We need an AC servo motor for the feed axes of a large machine-tool builder we supply. They take 6,000 a year and reopen the price every year, so it has to stay cheap to make. It's still a mid-priced product, and they won't accept a rough one. It must give 1.8 kW: 11.5 N m continuously at 1500 rpm, 28.7 N m peak, and 3000 rpm top speed. Their 200 V three-phase drive supplies 16.7 A continuous and 42 A peak. It expects a 17-bit serial encoder that runs on 5 V.

The machine side is fixed. It's a 180 mm square flange with a 114.3 mm pilot, 3.2 mm high, and four M12 screws on a 200 mm circle. The shaft is 35 mm, ends 79 mm in front of the mounting face, and has a 10 x 8 x 60 key and an M12 thread 25 mm deep in its end. Hubs up to 95 mm across get pushed home against a shoulder 3 mm in front of the face and must turn clear. Belts pull with up to 1176 N at the shaft's tip, and thrust reaches 490 N either way. I want 10,000 hours from the bearings at 1500 rpm under that load. Their cables end in plugs for MS3102A22-22P (power, with protective earth on pin D) and MS3102A20-29P (encoder), both coming in from the same side, square to the shaft.

There's a guard behind the motor, so stay within 185 mm behind the mounting face. Fitters lift it in by hand, so 16 kg at most. It works at up to 40 °C, without a fan, in coolant splash: IP67 except at the shaft opening. Some machines will want a shaft seal later, so leave room for one. The encoder must be replaceable without opening the rest of the motor.

# The design

**What the belt and the drive ask**

The drive fixes the torque constant. 11.5 N m from 16.7 A is 0.69 N m/A, and this has to hold with warm magnets. At 3000 rpm the motor's own voltage must stay well below 200 V.

The belt sets the bearings. 1176 N at the tip acts 100.5 mm in front of the front bearing's middle, and the bearings stand 88 mm apart. The front one carries 1176 x 188.5 / 88 = 2,520 N and the rear one 1,340 N.

**Magnets and coils for 16.7 amperes**

I take eight poles and twelve teeth, with one coil on each tooth. A distributed winding would have to span a pole, 47 mm at the slots' middle. Its mean turn would be about 230 mm, against 158 mm here, and its resistance would rise with it.

The stack is 50 mm long with a 96.6 mm bore. Each phase has four coils of 23 turns in series, 92 turns in all. With about 0.95 T in the gap, net of what the magnets' stagger costs, the constant is 1.5 x 4 pole pairs x √2 x 92 x 0.866 x (0.95 x 0.0966 x 0.05 / 4) = 0.776 N m/A cold. Magnets at 90 °C lose about 8 %, which leaves 11.9 N m at 16.7 A. At 3000 rpm the line voltage is about 141 V, which leaves room for the winding's own drop.

The wire is 1.6 mm thick. A phase has 14.5 m of it, or 0.124 Ω cold. At 130 °C and 16.7 A the three phases give off about 150 W, which leaves through the frame and the flange.

The magnets lie in two rows, 7.5 degrees apart. Twelve teeth and eight poles cog every 15 degrees, so the rows oppose each other. A 0.4 mm aramid band holds the magnets. At 3000 rpm each pulls outwards with 0.0188 kg x 0.045 m x 314² = 83 N, which puts only about 11 MPa into the band.

**A hot stator in a light frame**

The frame is a 6063 extrusion, 178 mm across its flats. In cast iron its 660 cm³ would weigh 3 kg more and take the motor to 17 kg, over the limit. A die-cast frame would need draft along 94 mm of bore, only for it to be turned away again.

Aluminium outgrows the steel stack by 0.0018 mm a kelvin at 160 mm, so a light press fit would come loose. The stack is therefore 0.25 mm larger than its seat, and the frame goes on at 150 °C. About 0.1 mm is left at 100 °C, and 0.03 mm at the worst of both tolerances. Even that keeps about 1 MPa on the seat: 1 x 0.1 friction x 24,100 mm² x 80 mm is some 190 N m, against a peak of 28.7 N m.

The shrink fit swells the rear end of the frame. The rear register and face keep stock until the stator is in, and are then turned true to the front register.

**Bearings and a shoulder for the hub**

The front bearing slides on from the tip, so its seat is also the hub's shoulder. A 40 mm seat would leave a ring only 0.8 mm wide between fillet and chamfer. A 45 mm seat leaves 3.3 mm, so the bearing is a 6209. With 490 N of thrust and 255 N from the preload washer, its equivalent load is about 2.8 kN. With a rating of about 32 kN, (32 / 2.8)³ million turns is over 16,000 hours at 1500 rpm.

This bearing locates the rotor. A circlip and a shaft shoulder hold its inner ring. A steel retainer, drawn up by four M5 screws, clamps its outer ring against the flange. The 6207 at the rear slides in its bracket against a wave washer, so the shaft can grow. An O-ring in that seat keeps the outer ring from creeping.

The shaft is C45. Bending at the hub's shoulder is 1176 N x 76 mm / 4,209 mm³ = 21 MPa. The fillet's notch about doubles that, but C45 endures over 200.

**Seventeen bits behind a hot motor**

512 lines interpolated 256 times give 131,072 counts. The reticle lies 0.3 mm under the glass disc. If the disc sat on the motor shaft and the reticle on the bracket, the frame would outgrow the shaft by about 0.1 mm over 120 mm and 80 K, a third of that gap. So the encoder has its own spindle and two 6800 bearings.

A bellows coupling would add some 25 mm and bring the motor to 191 mm. Instead, a 1:10 taper on the spindle is drawn straight into the motor shaft by an M4 screw. A 0.46 mm leaf spring keeps the housing from turning and lets it follow the shaft's small movements.

The draw screw gets 1.2 N m and no more. That is about 1,500 N on the 18 mm² left at the spindle's clip groove, or 83 MPa; 303 stainless yields at about 200.

**Plugs, leads and earth**

The power receptacle stands on a box on the frame, the encoder's on the rear cover, both facing the same way. Three 2.5 mm² leads pass through a silicone bush in the frame. They have slack to lift the receptacle 20 mm for soldering.

Earth runs from pin D to a terminal screwed to the frame. The box also stands on the frame with a bare metal rim, and the receptacle's flange lands on bare metal. The gaskets lie in recesses, so no earth contact there depends on rubber.

O-rings seal both frame joints, and flat gaskets seal the box, the cover and the receptacles.

**How the pieces are made at 6,000 a year**

The front flange is 18 mm thick and carries the bearing seat and the pilot. It is gravity die-cast in A356, as pressure die casting tends to leave pores in so thick a section. The bracket, covers, box and encoder housing have thinner walls and are die-cast in A380, with stock mainly on faces that seal or locate.

Each motor takes 100 stator sheets and 102 rotor sheets, more than a million a year, so both come from progressive dies. Insulators and link carrier are moulded in PPS, which suits a class F winding. Nine stamped copper links and a star link join the coils.

**Building and servicing**

The stator is wound, connected and impregnated before it is shrunk in. The rotor is built up with front bearing, flange and bearing cover, and enters from the front. Then come the rear bracket, the box, the encoder and the cover.

To replace an encoder, the rear cover and its plug come off, then the two leaf-spring screws at the bracket and the draw screw. An M5 screw in the draw screw's place forces the taper out. The new encoder's zero is measured and stored afterwards.

**Check against the brief**

- Continuous torque: 11.9 N m by calculation against 11.5, before friction and iron losses. These and the winding temperature at 40 °C without a fan must be worked out, then tested.
- Peak torque: estimated at 28.9 N m with saturation, less than 1 % above target; to be tested.
- 3000 rpm on 200 V: 141 V without load; to be tested at load.
- 17 bits, serial, 5 V: optics and wiring are provided; the main board's circuit is not drawn. It must be designed to the drive's protocol, then tested. A disc centred to 0.003 mm at 20.5 mm radius still errs by about 30 arc seconds once a turn, or three counts.
- Flange, pilot, screws, shaft, key, thread and receptacles: met; 180 mm, 114.3 x 3.2, M12 on 200, 35 x 79, 10 x 8 x 60, M12 x 25, MS3102A22-22P and 20-29P.
- Hub clearance: met; 1 mm to the bearing cover. A hub above 107 mm would touch the pilot's rim, which stands 0.2 mm beyond the shoulder.
- Belt load, thrust and bearing life: met by calculation, about 16,000 hours against 10,000; the rear bearing carries about half as much.
- Length: met, 166 mm of 185. Mass: met, 14 kg of 16.
- IP67 except at the shaft: to be tested. The bearing cover's joint and screw holes have no seal yet and need one.
- Protective earth: provided on pin D. The encoder cover stands on rubber and is earthed only through its screws; to be tested. Paint under their heads could break that path, so a toothed lock washer under each head bites through to bare metal.
- Room for a seal: met for 45 x 62 mm, but the seat is as cast and must be bored before a seal goes in. The casting needs stock for that, as its mouth is already 62 mm wide.
- Encoder replacement: met.
- Cost: not costed. Two things count against it. The 21 link joints are soldered with an iron, and the rotor sheet has its own strip although it would fit inside the stator's punched-out bore. Before release both must change, to welded joints and one shared strip, and the motor be costed.
- Finish: frame and outer castings are painted, except the bearing cover, which is bare aluminium; the buyer has yet to judge a sample.

design.py (build123d, millimetres) builds the pieces and their assembly, and ends with product, the parts list, where each made piece names the folder of its shop programs. Its other words: bodies: what moves as one, the first standing still; joins: how the copies of a body hold; joints: a tree, each at 0 in the pose drawn; loose: taken away before the rest moves; cables: drawn only; order: each copy with the way it comes from, and how far; show: about six seconds of the product at work; stands: false if it is held, hung or bolted down; mounted: what a wall, door or bench holds; in_place: wound, tied or threaded where it sits; yearly: how many are made in a year; spec: the ratings, loads, sizes and flows of such a product; drives: what moves each axis; tolerances: datums, sizes and fits that matter, by piece. Part 1 of 3:

FILE: design.py
"""AC servo motor, 1.8 kW, 200 V, 1500 rpm, 180 mm flange, with a 17-bit optical encoder."""
import math

from build123d import *


# Motor pieces: z runs along the shaft toward its tip, z = 0 is the mounting face, the receptacles point to +y.
# Bracket, cover and encoder pieces: z runs toward the rear from the face that they stand on.

# ---- Front flange
FLANGE_W, FLANGE_CORNER, FLANGE_T, FLANGE_DRAFT = 180, 30, 18, 1
PILOT_D, PILOT_H = 114.3, 3.2  # NEMA 4.5 inch pilot
MOUNT_PCD, MOUNT_D = 200, 13.5  # for four M12 bolts
RELIEF_RADII, RELIEF_DEPTH = (62.5, 79), 1
LAND_R, LAND_PAD_R, LAND_PAD_Y = 87, 9.5, 78
RECESS_D, RECESS_Z = 107, -5
SHOULDER_D, HUB_R, HUB_Z = 77, 53, -30.7
WEB_Z, FLANGE_RIBS, FLANGE_RIB_W, FLANGE_RIB_Z = -14, 8, 5, -22
FRONT_SPIGOT_IN, FRONT_SPIGOT_Z = 73, -29
BOLT_X, BOLT_Y, BOLT_D, BOLT_L, BOLT_HOLE = 46, 79.5, 10, 30, 11
BOLT_BORE_D, BOLT_BORE_DEPTH = 18, 11.5
LEAD_IN = 0.5  # chamfer of bores and spigots
GRAVITY_STOCK, DIE_STOCK = 1.5, 0.6  # left on cast faces that are machined

# ---- Bearing cover and retainer
CAP_D, CAP_Z, CAP_BACK_Z, CAP_BOSS_R, CAP_BORE, CAP_EDGE = 106.8, 2, -9.5, 35, 46, 0.8  # face and screw heads stay 1 behind the shaft's collar, clear of a hub
CAP_STEP_R, CAP_STEP_Z, SEAL_SEAT_R, SEAL_SEAT_Z = 38, -1.5, 31, -7.5  # empty seat of a 45 x 62 shaft seal
CAP_POCKET_RADII, CAP_POCKET_ANGLES, CAP_POCKET_DEPTH = (41, 49), (6, 33), 5
CAP_SCREW_R, CAP_SCREW_L, CAP_SCREW_HOLE, CAP_BORE_D, CAP_SEAT_Z = 47, 35, 5.5, 10, -3.2
RETAINER_OD, RETAINER_ID, RETAINER_T = 105, 76, 6.35

# ---- Frame
FRAME_W, FRAME_FRONT, FRAME_REAR = 178, -20, -114
NOTCH, CORNER_R, FRAME_EDGE = 55.5, 88, 0.5
GROOVE_FROM, GROOVE_TO, GROOVE_DEPTH = 28.5, 34, 3
RIB_PITCH, RIB_DEPTH, FACE_RIBS, WALL_RIBS, ARC_RIBS = 1.5, 0.5, 10, 13, 6
EXTRUDED_BORE, FRONT_BORE, REAR_BORE, ORING_LEAD_IN = 154, 158, 163, (0.6, 1.2)  # the registers are transition fits
REAR_REGISTER_L = 9  # behind it a cone leads the stator into its seat
PORT_D, BOLT_DRILL, BOLT_DRILL_L, BOLT_TAP = 7.5, 8.5, 29, 25
ORING_CORD, ORING_DEPTH, ORING_SLOT = 2, 1.55, 2.7
FRONT_ORING_Z, REAR_ORING_Z = -22.8, -111.4
SLOT_L, SLOT_W, SLOT_Z, SLOT_EDGE = 20, 9, -101, 0.5  # opening for the phase leads
BUSH_WALL, BUSH_L, BUSH_GRIP, BUSH_FLANGE, BUSH_WEB, LEAD_D, LEAD_PITCH = 1.2, 9, 0.15, (1.3, 1), (-5, -3), 2.5, 4  # lines that opening and grips the leads
PIN_D, PIN_L, PIN_Z = 3, 10, -90  # ISO 8752; it is fitted first, and guides the stator by its keyway
EARTH_X, EARTH_Z, EARTH_ANGLE = 7, -67, 122
TERMINAL_W, TERMINAL_T, TERMINAL_L, TERMINAL_HOLE = 8, 1.6, 14, 4.3  # ring terminal for M4 and 2.5 mm2
TERMINAL_TUBE, TERMINAL_BORE, TERMINAL_BARREL, EARTH_WASHER, EARTH_SCREW_L = 4.2, 2.6, 7, (4.6, 7.6, 0.9), 8
PLATE_SIZE, PLATE_T, PLATE_Z, PLATE_CORNER = (36, 25), 0.2, -38, 1.5

# ---- Stator
TEETH, SHEET_T, SHEETS, STACK_FRONT = 12, 0.5, 100, -46
STACK_L = SHEETS * SHEET_T
STACK_REAR = STACK_FRONT - STACK_L
STATOR_D, STATOR_BORE, SHRINK_FIT, STATOR_RELIEF = 160, 96.6, 0.25, (2, 0.3)
TOOTH_W, TIP_BACK, SLOT_FLOOR, SLOT_MOUTH, SLOT_CORNER = 14, 50, 70.3, 7.7, 0.5  # this mouth cancels the cogging that the stagger leaves
KEY_NOTCH_W, KEY_NOTCH_DEPTH, STATOR_CLOCK = PIN_D + 0.3, 2.5, 7
LINER_T, LINER_PLAY, LINER_DRAFT, LINER_L, PAPER_T = 1.3, 0.05, 0.5, 24.7, 0.18  # the slot paper runs on under the gap between a bobbin's halves
APRON_T, APRON_TO, APRON_HALF = 1, 76.5, 13.5  # covers the iron under the coil's start
CROWN_H, INNER_CHEEK, INNER_CHEEK_H, OUTER_CHEEK, OUTER_CHEEK_H, LEAD_SLOT_W = 2.9, 11, 7, 17.5, 9, 2.8
WIRE_D, TURN_PITCH, LAYER_PITCH, LAYER_TURNS = 1.6, 1.93, 1.93, (9, 8, 6)
FIRST_TURN, FIRST_LAYER, COIL_BEND, COIL_RISE = 67.9, 9.4, 3.25, 0.5
LEAD_BEND, LEAD_OUT, LEAD_KNEE, LEAD_END = 2.5, 5.2, 2.5, 12.2
CARRIER_RADII, CARRIER_T, CARRIER_RIB, CARRIER_RIB_FROM, CARRIER_LUG = (53.5, 77), 1.6, (1.2, 2), 0.25, (1.4, 6, 2.5)  # the ribs start a quarter along their lanes, outside the star link
LINK_W, LINK_T, LINK_HOLE = 3.6, 0.76, 1.8

# ---- Shaft
SHAFT_D, SHAFT_TIP, COLLAR_D, COLLAR_Z, TIP_CHAMFER, COLLAR_FILLET = 35, 79, 45, 3, 1, 1.2
KEY_W, KEY_H, KEY_L, KEYWAY_DEPTH, KEY_OVERHANG = 10, 8, 60, 5, 5  # DIN 6885
KEYWAY_BAND = 0.036  # N9, below the key's width
KEYWAY_W = KEY_W - KEYWAY_BAND / 2
TIP_THREAD, TIP_THREAD_L, TIP_DRILL, TIP_DRILL_L, TIP_CENTRE, CENTRE_ANGLE = 12, 25, 10.2, 31, 13.5, 60
FRONT_BEARING, FRONT_BEARING_Z = (45, 85, 19), -12  # 6209
REAR_BEARING, REAR_BEARING_Z = (35, 72, 17), -101  # 6207
SEAT_FIT, GLUE_GAP = 0.01, 0.02  # k5 on the shaft; the encoder's bearings are bonded
CLIP_GROOVE_D, CLIP_GROOVE_W, CLIP_T, CLIP_FORM = 42.5, 1.85, 1.75, (6.7, 4.7, 2.5)  # DIN 471
ABUTMENT_D, CORE_SEAT_D, CORE_FIT, REAR_ABUTMENT_D = 54, 50, 0.06, 43
CORE_KEY_W, CORE_KEY_DEPTH, CORE_RELIEF, STUB_D, STUB_Z = 8, 3, (0.6, 0.15), 20, -122
# The encoder's standard taper, 9.25 at the shaft's end and 1 in 10, with an M4 draw screw; the socket's mouth is the rear centre
TAPER_D, TAPER_RATIO, SOCKET_DEPTH, REAR_CENTRE = 9.25, 10, 12, 12
DRAW_THREAD, DRAW_DRILL, DRAW_TAP, DRAW_DRILL_L, DRAW_SCREW_L = 4, 3.3, 8, 10, 50
WAVE_OD, WAVE_ID, WAVE_T, WAVE_H = 71, 61, 0.9, 2.5
BAND_Z, BAND_W, BAND_T = 57, 4, 1

# ---- Rotor
POLES, ROTOR_R, STAGGER, CORE_SHEETS = 8, 43.2, 7.5, 102
CORE_L = CORE_SHEETS * SHEET_T
CORE_FRONT = STACK_FRONT + (CORE_L - STACK_L) / 2
CORE_REAR = CORE_FRONT - CORE_L
MAGNET_T, MAGNET_EDGE, MAGNET_HALF, MAGNET_L, SLEEVE_T = 4, 1.6, 20, 25, 0.4  # each magnet's pocket is 0.5 longer
NIB_W, NIB_H, LIGHTENING_D, LIGHTENING_R, TAB_PLAY = 3.4, 0.8, 8, 34, 0.1
RING_D, RING_T = 94, 2.28
CORE_SEAT_FRONT, CORE_SEAT_REAR = CORE_FRONT + RING_T, CORE_REAR - RING_T - 1

# ---- Rear bracket
BRACKET_T, EAR_T, EAR_FROM, BOSS_H, BOSS_R, DIE_DRAFT = 5, 8, (35.5, 69), 9, 49.5, 1.5
REAR_SPIGOT_IN, REAR_SPIGOT_L, REAR_HUB_R, REAR_HUB_L = 78, 8, 42.5, 13.5
BRACKET_BORE, BRACKET_WALL, GUSSETS, GUSSET_W, GUSSET_R, GUSSET_H = 22, 3.5, 8, 3, 70, 2
CREEP_Z, CREEP_DEPTH = -4.5, 1.7  # an O-ring in the seat keeps the sliding outer ring from creeping
PLATEAU_R, SPRING_PAD_D = 43.4, 7.2  # the cover's seat is faced round a plateau, on which two pads carry the encoder's leaf spring
WAVE_FLOOR = FRAME_REAR - (REAR_BEARING_Z - REAR_BEARING[2]) + WAVE_H
LOCK_WASHER = (10.5, 16, 1.2)  # JIS B 1251 2L, pressed flat

# ---- Gaskets
GASKET_T, GASKET_GAP, GASKET_HOLE = 1, 0.8, 3.2

# ---- Encoder cover
COVER_END, COVER_R, COVER_WALL, COVER_EDGE, COVER_DRAFT, COVER_INNER_DRAFT = -166, 46.5, 2.5, 3, 0.9, 1.3
COVER_Z = FRAME_REAR - BOSS_H - GASKET_GAP
COVER_L = COVER_Z - COVER_END
FOOT_T, FOOT_BLEND, COVER_EAR_R, COVER_EAR_T, COVER_SCREW_R, COVER_SCREW_ANGLE, COVER_SCREW_L = 5, 2, 5, 8, 53, 58, 14
PAD_HALF, PAD_Y, PAD_WALL, PAD_EDGE = 20, 65, 5, 1.5
FIN_TIP, FIN_W, FIN_PITCH, FINS, FIN_END, FIN_EDGE = 49.4, 3.6, 9.3, 5, 2, 0.8
COVER_RIB_TIP, COVER_RIB_W, COVER_RIB_STEP = 49, 3.2, 9.5
PAD_RIB_X, PAD_RIB_DEPTH, SIGNAL_TAP, SIGNAL_DRILL_L = 11.5, 8, 5, 5.9  # the ribs keep the receptacle's screw holes blind
M3_HOLE, M3_DRILL, M3_TAP, M3_DRILL_L = 3.4, 2.5, 6.3, 7.2

# ---- Connector box: z rises from its foot, y points to the rear
POWER_Z, BOX_TOP_Y = -89, 118
BOX_H = BOX_TOP_Y - FRAME_W / 2
BOX_ROWS = ((0, 24.7, -32, 24.5, 3.5), (10, 24.4, -31.7, 24.2, 3.5), (BOX_H, 21.2, -22, 21.5, 4.5))  # height, half width, front, rear, corner
BOX_WALL, BOX_ROOF, BOX_CORNER, POWER_SCREW_L, TOOTH_WASHER = 4.2, 5, 3, 38, (6, 0.4)
BOX_RIM, BOX_SEAT_CORNER = 1.2, 6.5  # the rim stands bare on the frame, which earths the box and limits its gasket's squeeze
BOX_POST_D, BOX_WEB_Z = 8.4, 17  # the screws pass down through posts, outside the sealed room
POWER_SEAL_D, POWER_SEAT_D = 37, 39  # the gasket lies in a recess, so that the receptacle's flange lands on bare metal and is earthed

# ---- Receptacles, MIL-DTL-5015: flange, hole pitch, thread, rear body, panel hole
POWER = (41.3, 31.75, 34.9, 31.75, 32.5)  # MS3102A22-22P
SIGNAL = (38.1, 29.4, 31.75, 28.6, 29.4)  # MS3102A20-29P
SIGNAL_Z, SIGNAL_SCREW_L = -144, 8
SHELL_FLANGE_T, SHELL_FRONT, SHELL_REAR, SHELL_WALL, SHELL_PITCH, SHELL_CORNER = 3.2, 19.05, 9, 2.4, 25.4 / 18, 4.5
POWER_PIN_D, POWER_PIN_PITCH, SIGNAL_PIN_D, SIGNAL_RINGS, CUP_L = 3.6, 10, 1.6, ((8.6, 12), (4.2, 5)), 6
SHELL_THREADS, DOME_WALL, DOME_H, DOME_GAP = 11, 0.8, 12, 1.5

# ---- Encoder: z rises from the cover's seat on the bracket
# Its spindle is drawn fast into the motor's shaft. Its housing rides on the spindle, and a leaf spring keeps it from turning.
HOUSING_R, HOUSING_H, HOUSING_DECK, HOUSING_SKIRT, HOUSING_HUB_R, HOUSING_LIP_D = 33.5, 21.5, 3.5, 30.7, 13, 17
ENCODER_BEARING, ENCODER_BEARING_Z, SPACER_L = (10, 19, 5), 7, 2  # 6800
ENCODER_SEAT_END = ENCODER_BEARING_Z + 2 * ENCODER_BEARING[2] + SPACER_L
TAPER_Z, TAPER_L, TAPER_RUN, SPINDLE_EDGE = FRAME_REAR - BOSS_H - STUB_Z, SOCKET_DEPTH - 1, 2, 0.3  # the taper runs on outside its socket
TAPER_MIDDLE = (TAPER_L - SPINDLE_EDGE - TAPER_RUN) / 2
SPINDLE_SHOULDER_D, SPINDLE_FLANGE_D, SPINDLE_FLANGE_Z, SPINDLE_TOP, SPINDLE_GROOVE = 12, 22, 22.5, 31, (7, 0.95)
SPINDLE_BORE, FORCING_THREAD, FORCING_L = 5.1, 5, 6  # an M5 screw in place of the draw screw forces the taper out
E_CLIP_D, E_CLIP_T, E_CLIP_GAP = 14, 0.9, 5.84  # DIN 6799
DISC_D, DISC_BORE, DISC_T, DISC_Z, TRACK_R, DISC_SHIFT = 48, 12, 1, 25, 20.5, 0.2  # the disc can shift on its neck, to be centred
SPRING_Z, SPRING_T, SPRING_TAB_R, SPRING_HOLE, SPRING_SCREW_L = 5, 0.46, 3.6, 3.6, 6
SPRING_PAD, STRAP_W, STRAP_L, SPRING_BAR_W, SPRING_RADII, SPRING_CORNER = (33, -21), 1.6, 20, 11, (9, 17.5), 0.8
DUST_RING_H, DUST_RING_WALL, POST_R, POST_D, BOARD_SCREW_L = 11.5, 1.6, 29.5, 6.6, 20
HOLDER_W, HOLDER_IN, HOLDER_T, HOLDER_TUBE_L, HOLDER_TUBE_D = 16, 15.5, 2, 5, 8
EMITTER_D, EMITTER_H, EMITTER_FLANGE, EMITTER_SEAT = 4.7, 5.5, (5.4, 0.4), 0.9  # TO-46 can with a lens
SENSOR_SIZE, RETICLE_T = (4.9, 3.9, 1.7), 0.5  # the reticle lies 0.3 under the disc's lines
BOARD_Z, BOARD_T, BOARD_HOLE, BOARD_BORE = HOUSING_H + DUST_RING_H, 1.6, 3.2, 8
DETECTOR_W, DETECTOR_SPAN, DETECTOR_T, DETECTOR_CORNER = 32, (13, 30), 1, (7, 3.5)
DETECTOR_SCREWS, DETECTOR_HOLE = ((-12.5, -24.5), (12.5, -24.5)), 2.5  # beside the disc, and with room to align the board
HEADER_PINS, HEADER_PITCH, HEADER_Y, HEADER_HOLE, EMITTER_PITCH, EMITTER_HOLE = 8, 1.27, -27.5, 0.65, 2.54, 0.7
SOLDER_ROOM_Y, SOLDER_ROOM_L, SOLDER_ROOM_DEPTH = -22, 16, 1.3
SOCKET_Y, SOCKET_PITCH, SOCKET_SIZE = 29.5, 1.25, (9.5, 4.05, 4.25)  # JST GH, five ways


def polar(r, angle):
    return r * math.cos(math.radians(angle)), r * math.sin(math.radians(angle))


def turned(point, angle):
    c, s = polar(1, angle)
    return point[0] * c - point[1] * s, point[0] * s + point[1] * c


def lean(height, angle):
    """How far a drafted wall moves over its height."""
    return height * math.tan(math.radians(angle))


def square(pitch):
    return [(i * pitch / 2, k * pitch / 2) for i, k in ((1, 1), (-1, 1), (-1, -1), (1, -1))]


BOLTS = [turned((BOLT_X, BOLT_Y), 90 * k) for k in range(4)]
REAR_BOLTS = [(-x, y) for x, y in BOLTS]
MOUNT_HOLES = [polar(MOUNT_PCD / 2, 45 + 90 * k) for k in range(4)]
CAP_SCREWS = [polar(CAP_SCREW_R, 45 + 90 * k) for k in range(4)]
COVER_SCREWS = [polar(COVER_SCREW_R, COVER_SCREW_ANGLE + 90 * k) for k in range(4)]
POSTS = [polar(POST_R, 45 + 90 * k) for k in range(4)]
SPRING_FEET, SPRING_PADS = POSTS[1:3], [(k * SPRING_PAD[0], SPRING_PAD[1]) for k in (-1, 1)]
HEADER_HOLES = [((k - (HEADER_PINS - 1) / 2) * HEADER_PITCH, HEADER_Y) for k in range(HEADER_PINS)]
EMITTER_HOLES = [(k * EMITTER_PITCH / 2, -TRACK_R) for k in (-1, 1)]
# MIL-STD-1651 inserts 22-22 and 20-29: on the face of the pins the letters run clockwise from the key, which lies along x.
POWER_PINS = square(POWER_PIN_PITCH)[::-1]  # A, B, C, D
SIGNAL_PINS = [polar(r, -360 * k / n) for r, n in SIGNAL_RINGS for k in range(n)]
SIGNAL_CUPS = dict(zip("ABCDEFGHJKLMNPRST", SIGNAL_PINS))
BOTTOM = (Align.CENTER, Align.CENTER, Align.MIN)
TOP = (Align.CENTER, Align.CENTER, Align.MAX)


def outline(points):
    """A face from its corners, whichever way round they run; a corner's third number is its radius."""
    area = sum(a[0] * b[1] - a[1] * b[0] for a, b in zip(points, points[1:] + points[:1]))
    face = Face(Wire.make_polygon([p[:2] for p in (points if area > 0 else points[::-1])]))
    for x, y, radius in (p for p in points if len(p) == 3):
        face = face.fillet_2d(radius, [face.vertices().sort_by_distance((x, y, 0))[0]])
    return face


def section(points):
    """Half a section in (radius, z), to revolve about z."""
    return Plane.XZ * outline(points)


def level(z):
    return Plane.XY.offset(z)


def blind_hole(d, drill, tapped, drilled):
    """A tapped hole down from z = 0, with the drill's point."""
    with BuildPart() as hole:
        revolve(section([(0, 0), (d / 2, 0), (d / 2, -tapped), (drill / 2, -tapped), (drill / 2, -drilled), (0, -drilled - 0.3 * drill)]), Axis.Z)
    return hole.part


def spigot(r, root, end, groove):
    """From its root to its end: a spigot with an O-ring groove and a lead-in."""
    way = math.copysign(1, end - root)
    near, far = groove - way * ORING_SLOT / 2, groove + way * ORING_SLOT / 2
    return [(r, root), (r, near), (r - ORING_DEPTH, near), (r - ORING_DEPTH, far), (r, far), (r, end - way * LEAD_IN), (r - LEAD_IN, end)]


# ================================================================ Housing

FRONT_SPIGOT = spigot(FRONT_BORE / 2, FRAME_FRONT, FRONT_SPIGOT_Z, FRONT_ORING_Z)
FRONT_SEAT = [(FRONT_BEARING[1] / 2 + LEAD_IN, HUB_Z), (FRONT_BEARING[1] / 2, HUB_Z + LEAD_IN), (FRONT_BEARING[1] / 2, FRONT_BEARING_Z),
              (SHOULDER_D / 2, FRONT_BEARING_Z), (SHOULDER_D / 2, RECESS_Z)]
PILOT = [(PILOT_D / 2 - LEAD_IN, PILOT_H), (PILOT_D / 2, PILOT_H - LEAD_IN), (PILOT_D / 2, 0)]
RECESS = [(RECESS_D / 2 + 0.3, PILOT_H), (RECESS_D / 2, PILOT_H - 0.3), (RECESS_D / 2, RECESS_Z)]


def flange_casting():
    s, (inner, outer) = GRAVITY_STOCK, RELIEF_RADII
    with BuildPart() as casting:
        with BuildSketch(level(s)):
            RectangleRounded(FLANGE_W + 2 * lean(s, FLANGE_DRAFT), FLANGE_W + 2 * lean(s, FLANGE_DRAFT), FLANGE_CORNER)
        extrude(amount=-FLANGE_T - s, taper=FLANGE_DRAFT)
        fillet(casting.edges().group_by(Axis.Z)[0], 1)
        with BuildSketch(level(-FLANGE_T)):  # land and bolt pads
            Circle(LAND_R)
            with Locations(*[turned((BOLT_X, LAND_PAD_Y), 90 * k) for k in range(4)]):
                Circle(LAND_PAD_R)
        extrude(amount=FRAME_FRONT + FLANGE_T - s, taper=3)
        r = FRONT_BORE / 2 + s
        revolve(section([(0, PILOT_H + s), (PILOT_D / 2 + s - 0.2, PILOT_H + s), (PILOT_D / 2 + s, s, 1.5), (inner - 0.5, s), (r + 3, FRAME_FRONT - s),
                         (r + 0.2, FRAME_FRONT - s, 1.5), (r - 0.1, FRONT_SPIGOT_Z - s), (HUB_R, FRONT_SPIGOT_Z - s), (HUB_R - 0.2, HUB_Z - s), (0, HUB_Z - s)]), Axis.Z)
        with BuildPart(mode=Mode.SUBTRACT):
            revolve(section([(HUB_R - 0.2, HUB_Z - s), (HUB_R + 0.7, WEB_Z, 3), (FRONT_SPIGOT_IN - 0.6, WEB_Z, 3), (FRONT_SPIGOT_IN + 0.2, HUB_Z - s)]), Axis.Z)
            with BuildSketch(level(WEB_Z)):
                with PolarLocations((HUB_R + FRONT_SPIGOT_IN) / 2, FLANGE_RIBS):
                    Rectangle(FRONT_SPIGOT_IN - HUB_R + 6, FLANGE_RIB_W)
            extrude(amount=FLANGE_RIB_Z - WEB_Z, taper=3, mode=Mode.SUBTRACT)
        r, seat = SHOULDER_D / 2 - s, FRONT_BEARING[1] / 2 - s
        revolve(section([(0, PILOT_H + s), (RECESS_D / 2 - s + 0.2, PILOT_H + s), (RECESS_D / 2 - s - 0.2, RECESS_Z + s, 1.5), (r, RECESS_Z + s), (r + 0.4, FRONT_BEARING_Z - s),
                         (seat - 0.4, FRONT_BEARING_Z - s, 1.5), (seat + 0.4, HUB_Z - s), (0, HUB_Z - s)]), Axis.Z, mode=Mode.SUBTRACT)
        revolve(section([(inner - 0.2, s), (inner, -RELIEF_DEPTH, 1.5), (outer, -RELIEF_DEPTH, 1.5), (outer + 0.2, s)]), Axis.Z, mode=Mode.SUBTRACT)
    return casting.part


def make_front_flange():
    far, back, front = FLANGE_W, HUB_Z - 5, PILOT_H + 5
    with BuildPart() as flange:
        add(flange_casting())
        revolve(section([(far, 0), *PILOT[::-1], *RECESS, *FRONT_SEAT[::-1], (HUB_R + 5, HUB_Z), (HUB_R + 5, FRONT_SPIGOT_Z), *FRONT_SPIGOT[::-1],
                         (far, FRAME_FRONT), (far, back), (0, back), (0, front), (far, front)]), Axis.Z, mode=Mode.SUBTRACT)
        with Locations(*MOUNT_HOLES):
            Hole(MOUNT_D / 2, FLANGE_T + 1)
        with Locations(*BOLTS):
            CounterBoreHole(BOLT_HOLE / 2, BOLT_BORE_D / 2, BOLT_BORE_DEPTH, -FRAME_FRONT)
        with Locations(*CAP_SCREWS):
            Hole(CAP_SCREW_HOLE / 2, -HUB_Z)
    return flange.part


CAP_BACK = [(CAP_BOSS_R - 0.5, CAP_BACK_Z), (CAP_BOSS_R, CAP_BACK_Z + 0.5), (CAP_BOSS_R, RECESS_Z), (CAP_D / 2 - LEAD_IN, RECESS_Z), (CAP_D / 2 + 1, RECESS_Z + 1 + LEAD_IN)]


def bearing_cover_casting():
    s, (inner, outer), (start, end) = DIE_STOCK, CAP_POCKET_RADII, CAP_POCKET_ANGLES
    with BuildPart() as casting:
        revolve(section([(CAP_D / 2 - 0.2, CAP_Z, CAP_EDGE), (CAP_D / 2, RECESS_Z - s), (CAP_BOSS_R + s + 0.1, RECESS_Z - s, 0.8), (CAP_BOSS_R + s - 0.1, CAP_BACK_Z - s),
                         (CAP_BORE / 2 - s - 0.1, CAP_BACK_Z - s), (CAP_BORE / 2 - s + 0.1, SEAL_SEAT_Z), (SEAL_SEAT_R - 0.4, SEAL_SEAT_Z, 1), (SEAL_SEAT_R, CAP_STEP_Z, 1),
                         (CAP_STEP_R - 0.4, CAP_STEP_Z, 1), (CAP_STEP_R, CAP_Z, CAP_EDGE)]), Axis.Z)
        with BuildSketch(mode=Mode.PRIVATE) as pocket:
            Circle(outer)
            Circle(inner, mode=Mode.SUBTRACT)
            Polygon((0, 0), polar(2 * outer, start), polar(2 * outer, end), align=None, mode=Mode.INTERSECT)
            fillet(pocket.vertices(), 1.2)
        with BuildSketch(level(CAP_Z)):
            for k in range(4):
                add(pocket.sketch, rotation=90 * k)
                add(pocket.sketch, rotation=90 * k - start - end)
        extrude(amount=-CAP_POCKET_DEPTH, taper=5, mode=Mode.SUBTRACT)
        fillet(casting.edges(Select.LAST).group_by(Axis.Z)[0], 0.6)
        with Locations(*[(x, y, CAP_SEAT_Z) for x, y in CAP_SCREWS]):
            Cone(CAP_BORE_D / 2 - 0.2, CAP_BORE_D / 2 + 0.2, CAP_Z - CAP_SEAT_Z, align=BOTTOM, mode=Mode.SUBTRACT)
            Cone(CAP_SCREW_HOLE / 2, CAP_SCREW_HOLE / 2 + 0.3, CAP_SEAT_Z - RECESS_Z + s, align=TOP, mode=Mode.SUBTRACT)
    return casting.part


def make_bearing_cover():
    with BuildPart() as cover:
        add(bearing_cover_casting())
        revolve(section([(0, SEAL_SEAT_Z), (CAP_BORE / 2, SEAL_SEAT_Z), (CAP_BORE / 2, CAP_BACK_Z), *CAP_BACK,
                         (CAP_D, RECESS_Z), (CAP_D, CAP_BACK_Z - 5), (0, CAP_BACK_Z - 5)]), Axis.Z, mode=Mode.SUBTRACT)
    return cover.part


def make_bearing_retainer():
    with BuildPart() as retainer:
        with BuildSketch():
            Circle(RETAINER_OD / 2)
            Circle(RETAINER_ID / 2, mode=Mode.SUBTRACT)
            with Locations(*CAP_SCREWS):
                Circle(5 / 2, mode=Mode.SUBTRACT)  # M5
        extrude(amount=RETAINER_T)
    return retainer.part


NOTCH_ANGLE = math.degrees(math.acos(NOTCH / CORNER_R))


def frame_outline():
    """The extruded section: an eighth, from the middle of a flat to the middle of a corner, mirrored and repeated."""
    top, d = FRAME_W / 2, RIB_DEPTH
    eighth = [(GROOVE_FROM, top), (GROOVE_FROM + FRAME_EDGE, top - GROOVE_DEPTH), (GROOVE_TO - FRAME_EDGE, top - GROOVE_DEPTH), (GROOVE_TO, top)]
    for x in (GROOVE_TO + RIB_PITCH * (k + 1) - d for k in range(FACE_RIBS)):
        eighth += [(x - d, top), (x, top - d), (x + d, top)]
    eighth += [(NOTCH - FRAME_EDGE, top), (NOTCH, top - FRAME_EDGE)]
    for y in (top - RIB_PITCH * (k + 1) for k in range(WALL_RIBS)):
        eighth += [(NOTCH, y + d), (NOTCH - d, y), (NOTCH, y - d)]
    eighth += [polar(CORNER_R, NOTCH_ANGLE)]
    step = (NOTCH_ANGLE - 45) / ARC_RIBS
    for a in (NOTCH_ANGLE - step * (k + 0.5) for k in range(ARC_RIBS)):
        eighth += [polar(CORNER_R, a + step / 3), polar(CORNER_R - d, a), polar(CORNER_R, a - step / 3)]
    quarter = eighth + [(y, x) for x, y in eighth[::-1]]
    return [turned(p, -90 * k) for k in range(4) for p in quarter]


# The shrunk stator swells the frame's rear end, so the rear register and face keep stock until the stator is in.
FRAME_BORE = [(REAR_BORE / 2 + ORING_LEAD_IN[0], FRAME_REAR), (REAR_BORE / 2, FRAME_REAR + ORING_LEAD_IN[1]), (REAR_BORE / 2, FRAME_REAR + REAR_REGISTER_L), (STATOR_D / 2, STACK_REAR),
              (STATOR_D / 2, STACK_FRONT), (FRONT_BORE / 2, STACK_FRONT), (FRONT_BORE / 2, FRAME_FRONT - ORING_LEAD_IN[1]), (FRONT_BORE / 2 + ORING_LEAD_IN[0], FRAME_FRONT)]
BOX_SCREWS = [(x, POWER_Z + z) for x, z in square(POWER[1])]  # x, z
LAND_HOLES = [(4, EARTH_X, EARTH_Z), (PIN_D, 0, PIN_Z)]  # size, x, z


def make_frame():
    with BuildPart() as frame:
        with BuildSketch(level(FRAME_REAR)):
            add(outline(frame_outline()))
            with Locations(*BOLTS):
                Circle(PORT_D / 2, mode=Mode.SUBTRACT)
        extrude(amount=FRAME_FRONT - FRAME_REAR)
        revolve(section([(0, FRAME_REAR), *FRAME_BORE, (0, FRAME_FRONT)]), Axis.Z, mode=Mode.SUBTRACT)
        with Locations((0, 0, STACK_FRONT)):
            Cylinder(STATOR_D / 2 + STATOR_RELIEF[1], STATOR_RELIEF[0], align=TOP, mode=Mode.SUBTRACT)
        for z, side in ((FRAME_REAR, BOTTOM), (FRAME_FRONT, TOP)):
            with Locations(*[(x, y, z) for x, y in BOLTS]):
                Cylinder(BOLT_DRILL / 2, BOLT_DRILL_L, align=side, mode=Mode.SUBTRACT)
                Cylinder(BOLT_D / 2, BOLT_TAP, align=side, mode=Mode.SUBTRACT)
        with Locations(*[Pos(x, FRAME_W / 2, z) * Rot(-90, 0, 0) for x, z in BOX_SCREWS]):
            add(blind_hole(3, M3_DRILL, M3_TAP, M3_DRILL_L), mode=Mode.SUBTRACT)
        with BuildSketch(Plane.XZ.offset(-FRAME_W / 2)):
            with Locations((0, SLOT_Z)):
                SlotOverall(SLOT_L, SLOT_W)
            for d, x, z in LAND_HOLES:
                with Locations((x, z)):
                    Circle(d / 2)
        extrude(amount=15, mode=Mode.SUBTRACT)
        with BuildSketch(Plane.XZ.offset(-FRAME_W / 2)):
            with Locations((0, SLOT_Z)):
                SlotOverall(SLOT_L + 2 * SLOT_EDGE, SLOT_W + 2 * SLOT_EDGE)
        extrude(amount=SLOT_EDGE, taper=45, mode=Mode.SUBTRACT)
    return frame.part


LEAD_HOLES = [(k * LEAD_PITCH, 0) for k in (1, 0, -1)]  # U, V, W


def lead_slot(margin):
    """The outline of the frame's opening, or one that lies a margin outside it."""
    with BuildSketch() as slot:
        SlotOverall(SLOT_L + 2 * margin, SLOT_W + 2 * margin)
    return slot.sketch


def make_lead_bush():
    """Its flange lies on the frame, z = 0, and its sleeve reaches through the wall."""
    (rim, t), (low, high) = BUSH_FLANGE, BUSH_WEB
    with BuildPart() as bush:
        extrude(lead_slot(rim), amount=t)
        extrude(lead_slot(BUSH_GRIP), amount=-BUSH_L)
        chamfer(bush.edges().group_by(Axis.Z)[0], SLOT_EDGE)
        extrude(level(high) * lead_slot(BUSH_GRIP - BUSH_WALL), amount=t - high, mode=Mode.SUBTRACT)
        extrude(level(low) * lead_slot(BUSH_GRIP - BUSH_WALL), amount=-BUSH_L, mode=Mode.SUBTRACT)
        with Locations(*LEAD_HOLES):
            Hole(LEAD_D / 2, BUSH_L)
    return bush.part


def keyhole(r, half, top, ears=0.0):
    """The outline that bracket boss, gasket and cover share: a circle with the pad of the receptacle."""
    with BuildSketch() as shape:
        Circle(r)
        Rectangle(2 * half, top, align=(Align.CENTER, Align.MIN))
        if ears:
            with Locations(*COVER_SCREWS):
                Circle(ears)
            with PolarLocations(COVER_SCREW_R - ears, 4, COVER_SCREW_ANGLE):
                Rectangle(2 * ears, 2 * ears)
    return shape.sketch


def bracket_outline():
    with BuildSketch() as shape:
        Circle(CORNER_R)
        RectangleRounded(FRAME_W, 2 * NOTCH, 1.5)
        RectangleRounded(2 * NOTCH, FRAME_W, 1.5)
    return shape.sketch


REAR_SPIGOT = spigot(REAR_BORE / 2, 0, -REAR_SPIGOT_L, FRAME_REAR - REAR_ORING_Z)
REAR_SEAT_R, PAD_TOP = REAR_BEARING[1] / 2, BOSS_H + SPRING_Z
REAR_SEAT = [(REAR_SEAT_R + LEAD_IN, -REAR_HUB_L), (REAR_SEAT_R, LEAD_IN - REAR_HUB_L), (REAR_SEAT_R, WAVE_FLOOR), (BRACKET_BORE / 2, WAVE_FLOOR), (BRACKET_BORE / 2, PAD_TOP)]


def bracket_casting():
    s, top = DIE_STOCK, BOSS_H + DIE_STOCK
    with BuildPart() as casting:
        extrude(level(-s) * bracket_outline(), amount=BRACKET_T + s, taper=DIE_DRAFT)
        fillet(casting.edges().group_by(Axis.Z)[-1], 0.8)
        with BuildSketch(level(-s)):  # bolt ears
            x0, y0 = EAR_FROM
            for k in range(4):
                with Locations(Rot(0, 0, 90 * k) * Pos(-(x0 + NOTCH + 0.05) / 2, (y0 + FRAME_W / 2 + 0.05) / 2)):
                    RectangleRounded(NOTCH + 0.05 - x0, FRAME_W / 2 + 0.05 - y0, 1.5)
        extrude(amount=EAR_T + s, taper=DIE_DRAFT)
        extrude(level(BRACKET_T) * keyhole(BOSS_R + 0.2, PAD_HALF + 0.4, PAD_Y + 0.4, COVER_EAR_R + 0.2), amount=BOSS_H + s - BRACKET_T, taper=2.5)
        extrude(level(-s) * keyhole(BOSS_R - BRACKET_WALL, PAD_HALF - BRACKET_WALL, PAD_Y - BRACKET_WALL), amount=BRACKET_T + s, taper=4, mode=Mode.SUBTRACT)
        r = REAR_BORE / 2 + s
        revolve(section([(REAR_SPIGOT_IN - 2, 0), (r + 2, 0), (r + 2, -s), (r + 0.1, -s, 0.8), (r - 0.1, -REAR_SPIGOT_L - s), (REAR_SPIGOT_IN + 0.2, -REAR_SPIGOT_L - s),
                         (REAR_SPIGOT_IN - 0.2, -s, 0.8), (REAR_SPIGOT_IN - 2, -s)]), Axis.Z)
        revolve(section([(0, top), (REAR_HUB_R + 2, top), (REAR_HUB_R + 2, BRACKET_T), (REAR_HUB_R - 0.3, BRACKET_T, 0.8), (REAR_HUB_R - 1.3, -REAR_HUB_L - s), (0, -REAR_HUB_L - s)]), Axis.Z)
        with Locations(*[(x, y, top) for x, y in SPRING_PADS]):
            Cone(SPRING_PAD_D / 2 + lean(SPRING_Z, 3), SPRING_PAD_D / 2, SPRING_Z, align=BOTTOM)
        with BuildSketch(level(BRACKET_T)):  # ribs from the hub out over the plate
            with PolarLocations((REAR_HUB_R - 2 + GUSSET_R) / 2, GUSSETS):
                Rectangle(GUSSET_R - REAR_HUB_R + 2, GUSSET_W + 0.8)
        extrude(amount=-BRACKET_T - GUSSET_H, taper=3)
        revolve(section([(0, top), (BRACKET_BORE / 2 - s - 0.3, top), (BRACKET_BORE / 2 - s + 0.1, WAVE_FLOOR - s), (REAR_SEAT_R - s - 0.5, WAVE_FLOOR - s, 0.8),
                         (REAR_SEAT_R - s + 0.3, -REAR_HUB_L - s), (0, -REAR_HUB_L - s)]), Axis.Z, mode=Mode.SUBTRACT)
        with Locations(*[(x, y, -s) for x, y in REAR_BOLTS]):  # cored, then drilled
            Cone(BOLT_HOLE / 2 - 0.8, BOLT_HOLE / 2 - 0.3, EAR_T + s, align=BOTTOM, mode=Mode.SUBTRACT)
        with Locations(*[(x, y, BOSS_H + s) for x, y in COVER_SCREWS]):
            Cone(M3_DRILL / 2 - 0.35, M3_DRILL / 2, M3_DRILL_L, align=TOP, mode=Mode.SUBTRACT)
    return casting.part


def make_rear_bracket():
    far, front, back = FRAME_W, -REAR_HUB_L - 5, PAD_TOP + 5
    with BuildPart() as bracket:
        add(bracket_casting())
        revolve(section([(far, BOSS_H), (PLATEAU_R, BOSS_H), (PLATEAU_R, PAD_TOP), *REAR_SEAT[::-1], (REAR_HUB_R + 5, -REAR_HUB_L), (REAR_HUB_R + 5, -REAR_SPIGOT_L), *REAR_SPIGOT[::-1],
                         (far, 0), (far, front), (0, front), (0, back), (far, back)]), Axis.Z, mode=Mode.SUBTRACT)
        with Locations((0, 0, CREEP_Z)):
            Cylinder(REAR_SEAT_R + CREEP_DEPTH, ORING_SLOT, mode=Mode.SUBTRACT)
        with Locations(*[(x, y, 0) for x, y in REAR_BOLTS]):
            Cylinder(BOLT_HOLE / 2, EAR_T, align=BOTTOM, mode=Mode.SUBTRACT)
        with Locations(*[(x, y, BOSS_H) for x, y in COVER_SCREWS], *[(x, y, PAD_TOP) for x, y in SPRING_PADS]):
            add(blind_hole(3, M3_DRILL, M3_TAP, M3_DRILL_L), mode=Mode.SUBTRACT)
    return bracket.part


def cover_fin(tip, width):
    """One fin along +x, from inside the wall to its tip, rounded at the rear."""
    with BuildPart() as fin:
        with BuildSketch(level(-DIE_STOCK)):
            with Locations((tip - 7, 0)):
                Rectangle(14, width)
        extrude(amount=COVER_L + DIE_STOCK, taper=COVER_DRAFT)
        fillet(fin.edges().group_by(Axis.Z)[-1].sort_by(Axis.X)[-1], FIN_END)
        fillet([e for e in fin.edges() if e.center().X > tip - 3 and e.center().Z > 0 and abs(e.center().Y) > 0.5], FIN_EDGE)
    return fin.part


SIGNAL_AT = COVER_Z - SIGNAL_Z


def cover_slide():
    """The side core of the receptacle's hole."""
    r, back, out = SIGNAL[4] / 2 - DIE_STOCK, PAD_RIB_DEPTH + 3, 30
    with BuildPart() as pin:
        with Locations(Pos(0, PAD_Y - back, SIGNAL_AT) * Rot(-90, 0, 0)):
            Cone(r - lean(back, 3), r + lean(out, 3), back + out, align=BOTTOM)
    return pin.part


def cover_casting():
    s = DIE_STOCK
    with BuildPart() as casting:
        with BuildSketch(level(-s)):
            Circle(COVER_R)
        extrude(amount=COVER_L + s, taper=COVER_DRAFT)
        fillet(casting.edges().group_by(Axis.Z)[-1], COVER_EDGE)
        with BuildSketch(level(-s)):
            Circle(BOSS_R)
        extrude(amount=FOOT_T + s, taper=2)
        fillet(casting.edges().filter_by_position(Axis.Z, FOOT_T - 0.1, FOOT_T + 0.1).filter_by(GeomType.CIRCLE).sort_by(SortBy.RADIUS)[0], FOOT_BLEND)
        with BuildPart() as pad:  # carries the receptacle
            with BuildSketch(level(-s)):
                Rectangle(2 * PAD_HALF + 0.2, PAD_Y + 2 * s, align=(Align.CENTER, Align.MIN))
            extrude(amount=COVER_L + s, taper=COVER_DRAFT)
            fillet(pad.edges().group_by(Axis.Z)[-1].filter_by(Axis.Y), PAD_EDGE)
        with BuildSketch(level(-s)):
            with PolarLocations(COVER_SCREW_R - COVER_EAR_R, 4, COVER_SCREW_ANGLE):
                SlotCenterToCenter(2 * COVER_EAR_R, 2 * COVER_EAR_R)
        extrude(amount=COVER_EAR_T + s, taper=2)
        with Locations(*[Rot(0, 0, a) * Pos(0, (k - FINS // 2) * FIN_PITCH) for a in (0, 180, 270) for k in range(FINS)]):
            add(cover_fin(FIN_TIP, FIN_W))
        with Locations(*[Rot(0, 0, 45 + 90 * a + k * COVER_RIB_STEP) for a in range(4) for k in (-1, 0, 1)]):
            add(cover_fin(COVER_RIB_TIP, COVER_RIB_W))
        with BuildPart(mode=Mode.SUBTRACT) as room:
            with BuildSketch(level(-s)):
                add(keyhole(COVER_R - COVER_WALL, PAD_HALF - COVER_WALL, PAD_Y - PAD_RIB_DEPTH))
                Rectangle(2 * PAD_RIB_X, PAD_Y - PAD_WALL, align=(Align.CENTER, Align.MIN))
            extrude(amount=COVER_L - COVER_WALL + s, taper=COVER_INNER_DRAFT)
            fillet(room.edges().filter_by_position(Axis.Z, COVER_L / 4, COVER_L), 0.8)
        add(cover_slide(), mode=Mode.SUBTRACT)
    return casting.part


def make_encoder_cover():
    with BuildPart() as cover:
        add(cover_casting())
        split(bisect_by=Plane.XY, keep=Keep.TOP)
        split(bisect_by=Plane.XZ.offset(-PAD_Y), keep=Keep.TOP)
        with Locations(*COVER_SCREWS):
            Cylinder(M3_HOLE / 2, COVER_EAR_T, align=BOTTOM, mode=Mode.SUBTRACT)
        with Locations(Pos(0, PAD_Y, SIGNAL_AT) * Rot(-90, 0, 0)):
            Cylinder(SIGNAL[4] / 2, PAD_RIB_DEPTH + 2, align=TOP, mode=Mode.SUBTRACT)
            with Locations(*square(SIGNAL[1])):
                add(blind_hole(3, M3_DRILL, SIGNAL_TAP, SIGNAL_DRILL_L), mode=Mode.SUBTRACT)
    return cover.part


def box_section(z, wall=0.0, radius=BOX_CORNER):
    """The connector box's outline at a height, or one that lies a wall inside it."""
    low, high = BOX_ROWS[:2] if z <= BOX_ROWS[1][0] else BOX_ROWS[1:]
    half, front, rear, corner = (a + (b - a) * (z - low[0]) / (high[0] - low[0]) for a, b in zip(low[1:], high[1:]))
    x, r = half - wall, radius if wall else corner
    return level(z) * outline([(x, rear - wall, r), (-x, rear - wall, r), (-x, front + wall, r), (x, front + wall, r)])


def box_posts(web=0.0):
    """The four posts in plan: the rear ones fill their corners, the front ones stand out from the side walls, or reach forward by a web."""
    r, size = BOX_POST_D / 2, 20
    middle = POWER[1] / 2 - r + size / 2
    with BuildSketch() as posts:
        with Locations((-middle, middle), (middle, middle)):
            RectangleRounded(size, size, r - 0.2)
        with Locations((-middle, r - POWER[1] / 2), (middle, r - POWER[1] / 2)):
            RectangleRounded(size, 2 * r + web, r - 0.2, align=(Align.CENTER, Align.MAX))
    return posts.sketch


def box_core_pins(upper):
    """The screws' holes are cored from both ends."""
    reach = BOX_H / 2 + DIE_STOCK
    radii = (M3_HOLE / 2, M3_HOLE / 2 + lean(reach, DIE_DRAFT))
    with BuildPart() as pins:
        with Locations(*[(x, y, BOX_H / 2) for x, y in square(POWER[1])]):
            Cone(*(radii if upper else radii[::-1]), reach, align=BOTTOM if upper else TOP)
    return pins.part


def box_casting():
    s, knee = DIE_STOCK, BOX_ROWS[1][0]
    with BuildPart() as casting:
        loft([box_section(z) for z in (-s, knee, BOX_H + s)], ruled=True)
        with BuildPart(mode=Mode.SUBTRACT) as room:
            loft([box_section(-s, BOX_WALL - 0.2), box_section(knee, BOX_WALL), box_section(BOX_H - BOX_ROOF, BOX_WALL)], ruled=True)
            fillet(room.edges().group_by(Axis.Z)[-1], 0.8)
            extrude(level(-s) * box_posts(), amount=BOX_H, taper=-1.2, mode=Mode.SUBTRACT)
            extrude(level(BOX_WEB_Z) * box_posts(web=10), amount=BOX_H - BOX_WEB_Z, taper=-1.2, mode=Mode.SUBTRACT)
        for upper in (False, True):
            add(box_core_pins(upper), mode=Mode.SUBTRACT)
        with Locations((0, 0, BOX_H - BOX_ROOF)):
            Cone(POWER[4] / 2 + 0.3, POWER[4] / 2 - 0.1, BOX_ROOF + s, align=BOTTOM, mode=Mode.SUBTRACT)
    return casting.part


def make_connector_box():
    with BuildPart() as box:
        add(box_casting())
        split(bisect_by=Plane.XY, keep=Keep.TOP)
        split(bisect_by=level(BOX_H), keep=Keep.BOTTOM)
        extrude(box_section(0, BOX_RIM, BOX_SEAT_CORNER), amount=GASKET_GAP, mode=Mode.SUBTRACT)
        with Locations((0, 0, BOX_H)):
            Cylinder(POWER_SEAT_D / 2, GASKET_GAP, align=TOP, mode=Mode.SUBTRACT)
    return box.part


def make_box_gasket():
    with BuildPart() as gasket:
        with BuildSketch():
            add(box_section(0, BOX_RIM + 0.25, BOX_SEAT_CORNER))
            with BuildSketch(mode=Mode.SUBTRACT):
                add(box_section(0, BOX_WALL + 0.3))
                add(box_posts(), mode=Mode.SUBTRACT)
            with Locations(*square(POWER[1])):
                Circle(GASKET_HOLE / 2, mode=Mode.SUBTRACT)
        extrude(amount=GASKET_T)
    return gasket.part


def make_cover_gasket():
    with BuildPart() as gasket:
        with BuildSketch():
            add(keyhole(BOSS_R, PAD_HALF, PAD_Y, COVER_EAR_R))
            add(keyhole(COVER_R - COVER_WALL, PAD_HALF - 3.2, PAD_Y - PAD_WALL), mode=Mode.SUBTRACT)
            with Locations(*COVER_SCREWS):
                Circle(GASKET_HOLE / 2, mode=Mode.SUBTRACT)
        extrude(amount=GASKET_T)
    return gasket.part


def make_power_gasket():
    return ring(POWER[4], POWER_SEAL_D, GASKET_T)


def make_signal_gasket():
    with BuildPart() as gasket:
        with BuildSketch():
            RectangleRounded(SIGNAL[1] + 9.4, SIGNAL[1] + 9.4, SHELL_CORNER)
            Circle(SIGNAL[4] / 2, mode=Mode.SUBTRACT)
            with Locations(*square(SIGNAL[1])):
                Circle(GASKET_HOLE / 2, mode=Mode.SUBTRACT)
        extrude(amount=GASKET_T)
    return gasket.part


def make_rating_plate():
    with BuildPart() as plate:
        with BuildSketch():
            RectangleRounded(*PLATE_SIZE, PLATE_CORNER)
        extrude(amount=PLATE_T)
    return plate.part


# ================================================================ Stator

def stator_slot(k):
    """The corners of the slot that follows tooth k, from its mouth round to its mouth."""
    half = 180 / TEETH
    lip = lambda u: (u, lean(u, half) - SLOT_MOUTH / 2 / math.cos(math.radians(half)))
    side = [lip(STATOR_BORE / 2 - 3), lip(TIP_BACK), (TIP_BACK, TOOTH_W / 2, SLOT_CORNER), (SLOT_FLOOR, TOOTH_W / 2, SLOT_CORNER)]
    corners = side + [(SLOT_FLOOR, lean(SLOT_FLOOR, half))] + [(*turned((u, -v), 2 * half), *radius) for u, v, *radius in side[::-1]]
    return [(*turned(p, 2 * half * k), *p[2:]) for p in corners]


def key_notch():
    floor, rim = STATOR_D / 2 - KEY_NOTCH_DEPTH, STATOR_D / 2 + 1
    return [turned(p, -STATOR_CLOCK) for p in ((floor, -KEY_NOTCH_W / 2), (rim, -KEY_NOTCH_W / 2), (rim, KEY_NOTCH_W / 2), (floor, KEY_NOTCH_W / 2))]


def make_stator_lamination():
    with BuildPart() as lamination:
        with BuildSketch():
            Circle((STATOR_D + SHRINK_FIT) / 2)
            Circle(STATOR_BORE / 2, mode=Mode.SUBTRACT)
            with PolarLocations(0, TEETH):
                add(outline(stator_slot(0)), mode=Mode.SUBTRACT)
            add(outline(key_notch()), mode=Mode.SUBTRACT)
        extrude(amount=SHEET_T)
    return lamination.part


def slot_wall(inset):
    """The wall of the slot that follows tooth 0, from one inner cheek's end to the next one's, or a line inside it."""
    half, floor, r = 180 / TEETH, SLOT_FLOOR - inset, SLOT_CORNER - inset
    side = [(TIP_BACK + inset, INNER_CHEEK), (TIP_BACK + inset, TOOTH_W / 2 + inset, r), (floor, TOOTH_W / 2 + inset, r)]
    return side + [(floor, lean(floor, half))] + [(*turned((u, -v), 2 * half), *radius) for u, v, *radius in side[::-1]]


def make_slot_paper():
    with BuildPart() as paper:
        extrude(outline(slot_wall(0) + slot_wall(PAPER_T)[::-1]), amount=-STACK_L)
    return paper.part


LINER_IN, LINER_OUT, LINER_SIDE = TIP_BACK + PAPER_T + LINER_PLAY, SLOT_FLOOR - PAPER_T - LINER_PLAY, TOOTH_W / 2 + PAPER_T + LINER_PLAY

def make_tooth_insulator():
    """Half of a tooth's bobbin: the crown and cheeks stand on the stack's end, z = 0, and two liners reach into the slots."""
    a, b, v, t = LINER_IN, LINER_OUT, LINER_SIDE, LINER_T
    liner = [(a, INNER_CHEEK), (a, v + 0.4), (a + 0.4, v), (b - 0.4, v), (b, v + 0.4), (b, OUTER_CHEEK), (b - t, OUTER_CHEEK), (b - t, v + t), (a + t, v + t), (a + t, INNER_CHEEK)]
    with BuildPart() as insulator:
        with BuildSketch():
            add(outline(liner))
            add(outline([(u, -w) for u, w in liner]))
        extrude(amount=-LINER_L, taper=LINER_DRAFT)
        with BuildSketch(Plane.YZ.offset(a + 0.4)) as crown:
            Rectangle(2 * (v + t), CROWN_H, align=(Align.CENTER, Align.MIN))
            fillet(crown.vertices().group_by(Axis.Y)[-1], CROWN_H - COIL_RISE)
        extrude(amount=b - a - 0.8)
        with BuildSketch():
            with Locations((a + t / 2, 0)):
                Rectangle(t, 2 * INNER_CHEEK)
        extrude(amount=INNER_CHEEK_H, taper=LINER_DRAFT)
        with BuildSketch():
            with Locations((b - t / 2, 0)):
                Rectangle(t, 2 * OUTER_CHEEK)
                with Locations((0, FIRST_LAYER + 0.3), (0, -FIRST_LAYER - 0.3)):
                    Rectangle(t, LEAD_SLOT_W, mode=Mode.SUBTRACT)  # the coil's start passes here
        extrude(amount=OUTER_CHEEK_H, taper=LINER_DRAFT)
        with BuildSketch():
            add(outline([(b - t + 0.5, -APRON_HALF), (APRON_TO, -APRON_HALF, 1), (APRON_TO, APRON_HALF, 1), (b - t + 0.5, APRON_HALF)]))
        extrude(amount=APRON_T)
    return insulator.part


def coil_corners():
    """The wire's way round a tooth that lies along x, from z = 0 down the stack: (corner, bend radius)."""
    turns, place = [], -1
    for layer, count in enumerate(LAYER_TURNS):
        for _ in range(count):
            place += -1 if layer % 2 else 1
            turns.append((FIRST_TURN - place * TURN_PITCH, FIRST_LAYER + layer * LAYER_PITCH, COIL_BEND + layer * LAYER_PITCH))
    u, v, _ = turns[0]
    rear = -STACK_L
    corners = [((u + LEAD_OUT, -v, rear - LEAD_END), 0), ((u + LEAD_OUT, -v, rear - LEAD_KNEE), LEAD_BEND), ((u, -v, rear - LEAD_KNEE), LEAD_BEND)]
    for (u, v, r), following in zip(turns, turns[1:] + [None]):
        corners += [((u, -v, COIL_RISE + r), r), ((u, v, COIL_RISE + r), r)]
        if following:
            u2, v2, r2 = following
            corners += [((u, v, rear - COIL_RISE - r2), r), ((u2, -v2, rear - COIL_RISE - r2), r2)]
    return [(Vector(p), r) for p, r in corners + [((u, v, rear - LEAD_END), 0)]]


def make_coil():
    corners = coil_corners()
    with BuildPart() as coil:
        with BuildLine() as way:
            at = corners[0][0]
            for (before, _), (corner, r), (after, _) in zip(corners, corners[1:], corners[2:]):
                arriving, leaving = (corner - before).normalized(), (after - corner).normalized()
                Line(at, corner - arriving * r)
                at = corner + leaving * r
                TangentArc(corner - arriving * r, at, tangent=arriving)
            Line(at, corners[-1][0])
        with BuildSketch(Plane(corners[0][0])):
            Circle(WIRE_D / 2)
        sweep(path=way.wire())
    return coil.part


# Carrier and links: z rises to the rear from the outer cheeks, tooth 0 lies along x, and the teeth count clockwise.
(START_R, START_ANGLE), (FINISH_R, FINISH_ANGLE) = ((math.hypot(p.X, p.Y), -math.degrees(math.atan2(p.Y, p.X))) for p, _ in (coil_corners()[0], coil_corners()[-1]))
TOOTH_STEP, PHASES = 360 / TEETH, 3
LINK_SPAN = PHASES * TOOTH_STEP + FINISH_ANGLE - START_ANGLE
LINK_WAY = [polar(FINISH_R, LINK_SPAN / 2), polar((FINISH_R + START_R) / 2, 0), polar(START_R, -LINK_SPAN / 2)]
STAR_WAY = [polar(FINISH_R, k * TOOTH_STEP) for k in (1, 0, -1)]


def strip(way, width, start=0):
    """A bow through three points, from a share of its length on, with round ends."""
    return SlotArc(Edge.make_three_point_arc(*way).trim(start, 1), width)


def link(way, holes):
    with BuildPart() as bar:
        with BuildSketch():
            strip(way, LINK_W)
            with Locations(*holes):
                Circle(LINK_HOLE / 2, mode=Mode.SUBTRACT)
        extrude(amount=LINK_T)
    return bar.part


def make_coil_link():
    """From one coil's finish to the start of the next coil of its phase."""
    return link(LINK_WAY, LINK_WAY[::2])


def make_star_link():
    return link(STAR_WAY, STAR_WAY)


def make_link_carrier():
    """Holds the wire ends in place, and each link in a lane of its own."""
    (inner, outer), (w, h), (lug_t, lug_w, lug_h) = CARRIER_RADII, CARRIER_RIB, CARRIER_LUG
    top, slope = CARRIER_T + h, lean(h, 1)
    with BuildPart() as carrier:
        revolve(section([(inner, 0), (outer, 0), (outer - 2 * slope, top), (outer - w, top), (outer - w - slope, CARRIER_T, 0.4),
                         (inner + w + slope, CARRIER_T, 0.4), (inner + w, top), (inner + 2 * slope, top)]), Axis.Z)
        with BuildSketch(level(CARRIER_T)):
            with PolarLocations(0, TEETH, FINISH_ANGLE - (LINK_SPAN + TOOTH_STEP) / 2):
                strip(LINK_WAY, w, CARRIER_RIB_FROM)
        extrude(amount=h)
        with BuildSketch():  # lugs round the bobbins' outer cheeks
            with PolarLocations(LINER_OUT + LINER_PLAY + lug_t / 2, TEETH):
                Rectangle(lug_t, lug_w)
        extrude(amount=-lug_h, taper=3)
        with PolarLocations(START_R, TEETH, START_ANGLE):
            Cone(LINK_HOLE / 2 + 0.4, LINK_HOLE / 2, CARRIER_T, align=BOTTOM, mode=Mode.SUBTRACT)
        with PolarLocations(FINISH_R, TEETH, FINISH_ANGLE):
            Cone(LINK_HOLE / 2 + 0.4, LINK_HOLE / 2, CARRIER_T, align=BOTTOM, mode=Mode.SUBTRACT)
    return carrier.part


# ================================================================ Rotor

def shaft_profile():
    """(diameter, z) from the tip to the rear end."""
    c, front, rear = LEAD_IN, COLLAR_D + SEAT_FIT, REAR_BEARING[0] + SEAT_FIT
    core, shoulder, end = CORE_SEAT_D + CORE_FIT, FRONT_BEARING_Z - FRONT_BEARING[2], REAR_BEARING_Z - REAR_BEARING[2]
    return [(SHAFT_D - 2 * TIP_CHAMFER, SHAFT_TIP), (SHAFT_D, SHAFT_TIP - TIP_CHAMFER), (SHAFT_D, COLLAR_Z), (front - 2 * c, COLLAR_Z), (front, COLLAR_Z - c), (front, shoulder),
            (ABUTMENT_D, shoulder), (ABUTMENT_D, CORE_SEAT_FRONT), (core, CORE_SEAT_FRONT), (core, CORE_SEAT_REAR + c), (core - 2 * c, CORE_SEAT_REAR),
            (REAR_ABUTMENT_D, CORE_SEAT_REAR), (REAR_ABUTMENT_D, REAR_BEARING_Z), (rear, REAR_BEARING_Z), (rear, end + c), (rear - 2 * c, end),
            (STUB_D, end), (STUB_D, STUB_Z + c), (STUB_D - 2 * c, STUB_Z)]


KEYWAY_END, CORE_KEY_END = SHAFT_TIP - KEY_L, CORE_FRONT  # middles of the round ends


def taper_r(depth):
    """The radius of the encoder's taper, so far inside the shaft's end."""
    return (TAPER_D - depth / TAPER_RATIO) / 2


CENTRE_SLOPE = lean(1, CENTRE_ANGLE / 2)
CENTRE_DEPTH = (REAR_CENTRE - TAPER_D) / (2 * CENTRE_SLOPE - 1 / TAPER_RATIO)
TAPER_SOCKET = [(REAR_CENTRE / 2, STUB_Z), (taper_r(CENTRE_DEPTH), STUB_Z + CENTRE_DEPTH), (taper_r(SOCKET_DEPTH), STUB_Z + SOCKET_DEPTH)]
TIP_CONE = [(TIP_CENTRE / 2, SHAFT_TIP), (TIP_DRILL / 2, SHAFT_TIP - (TIP_CENTRE - TIP_DRILL) / 2 / CENTRE_SLOPE)]
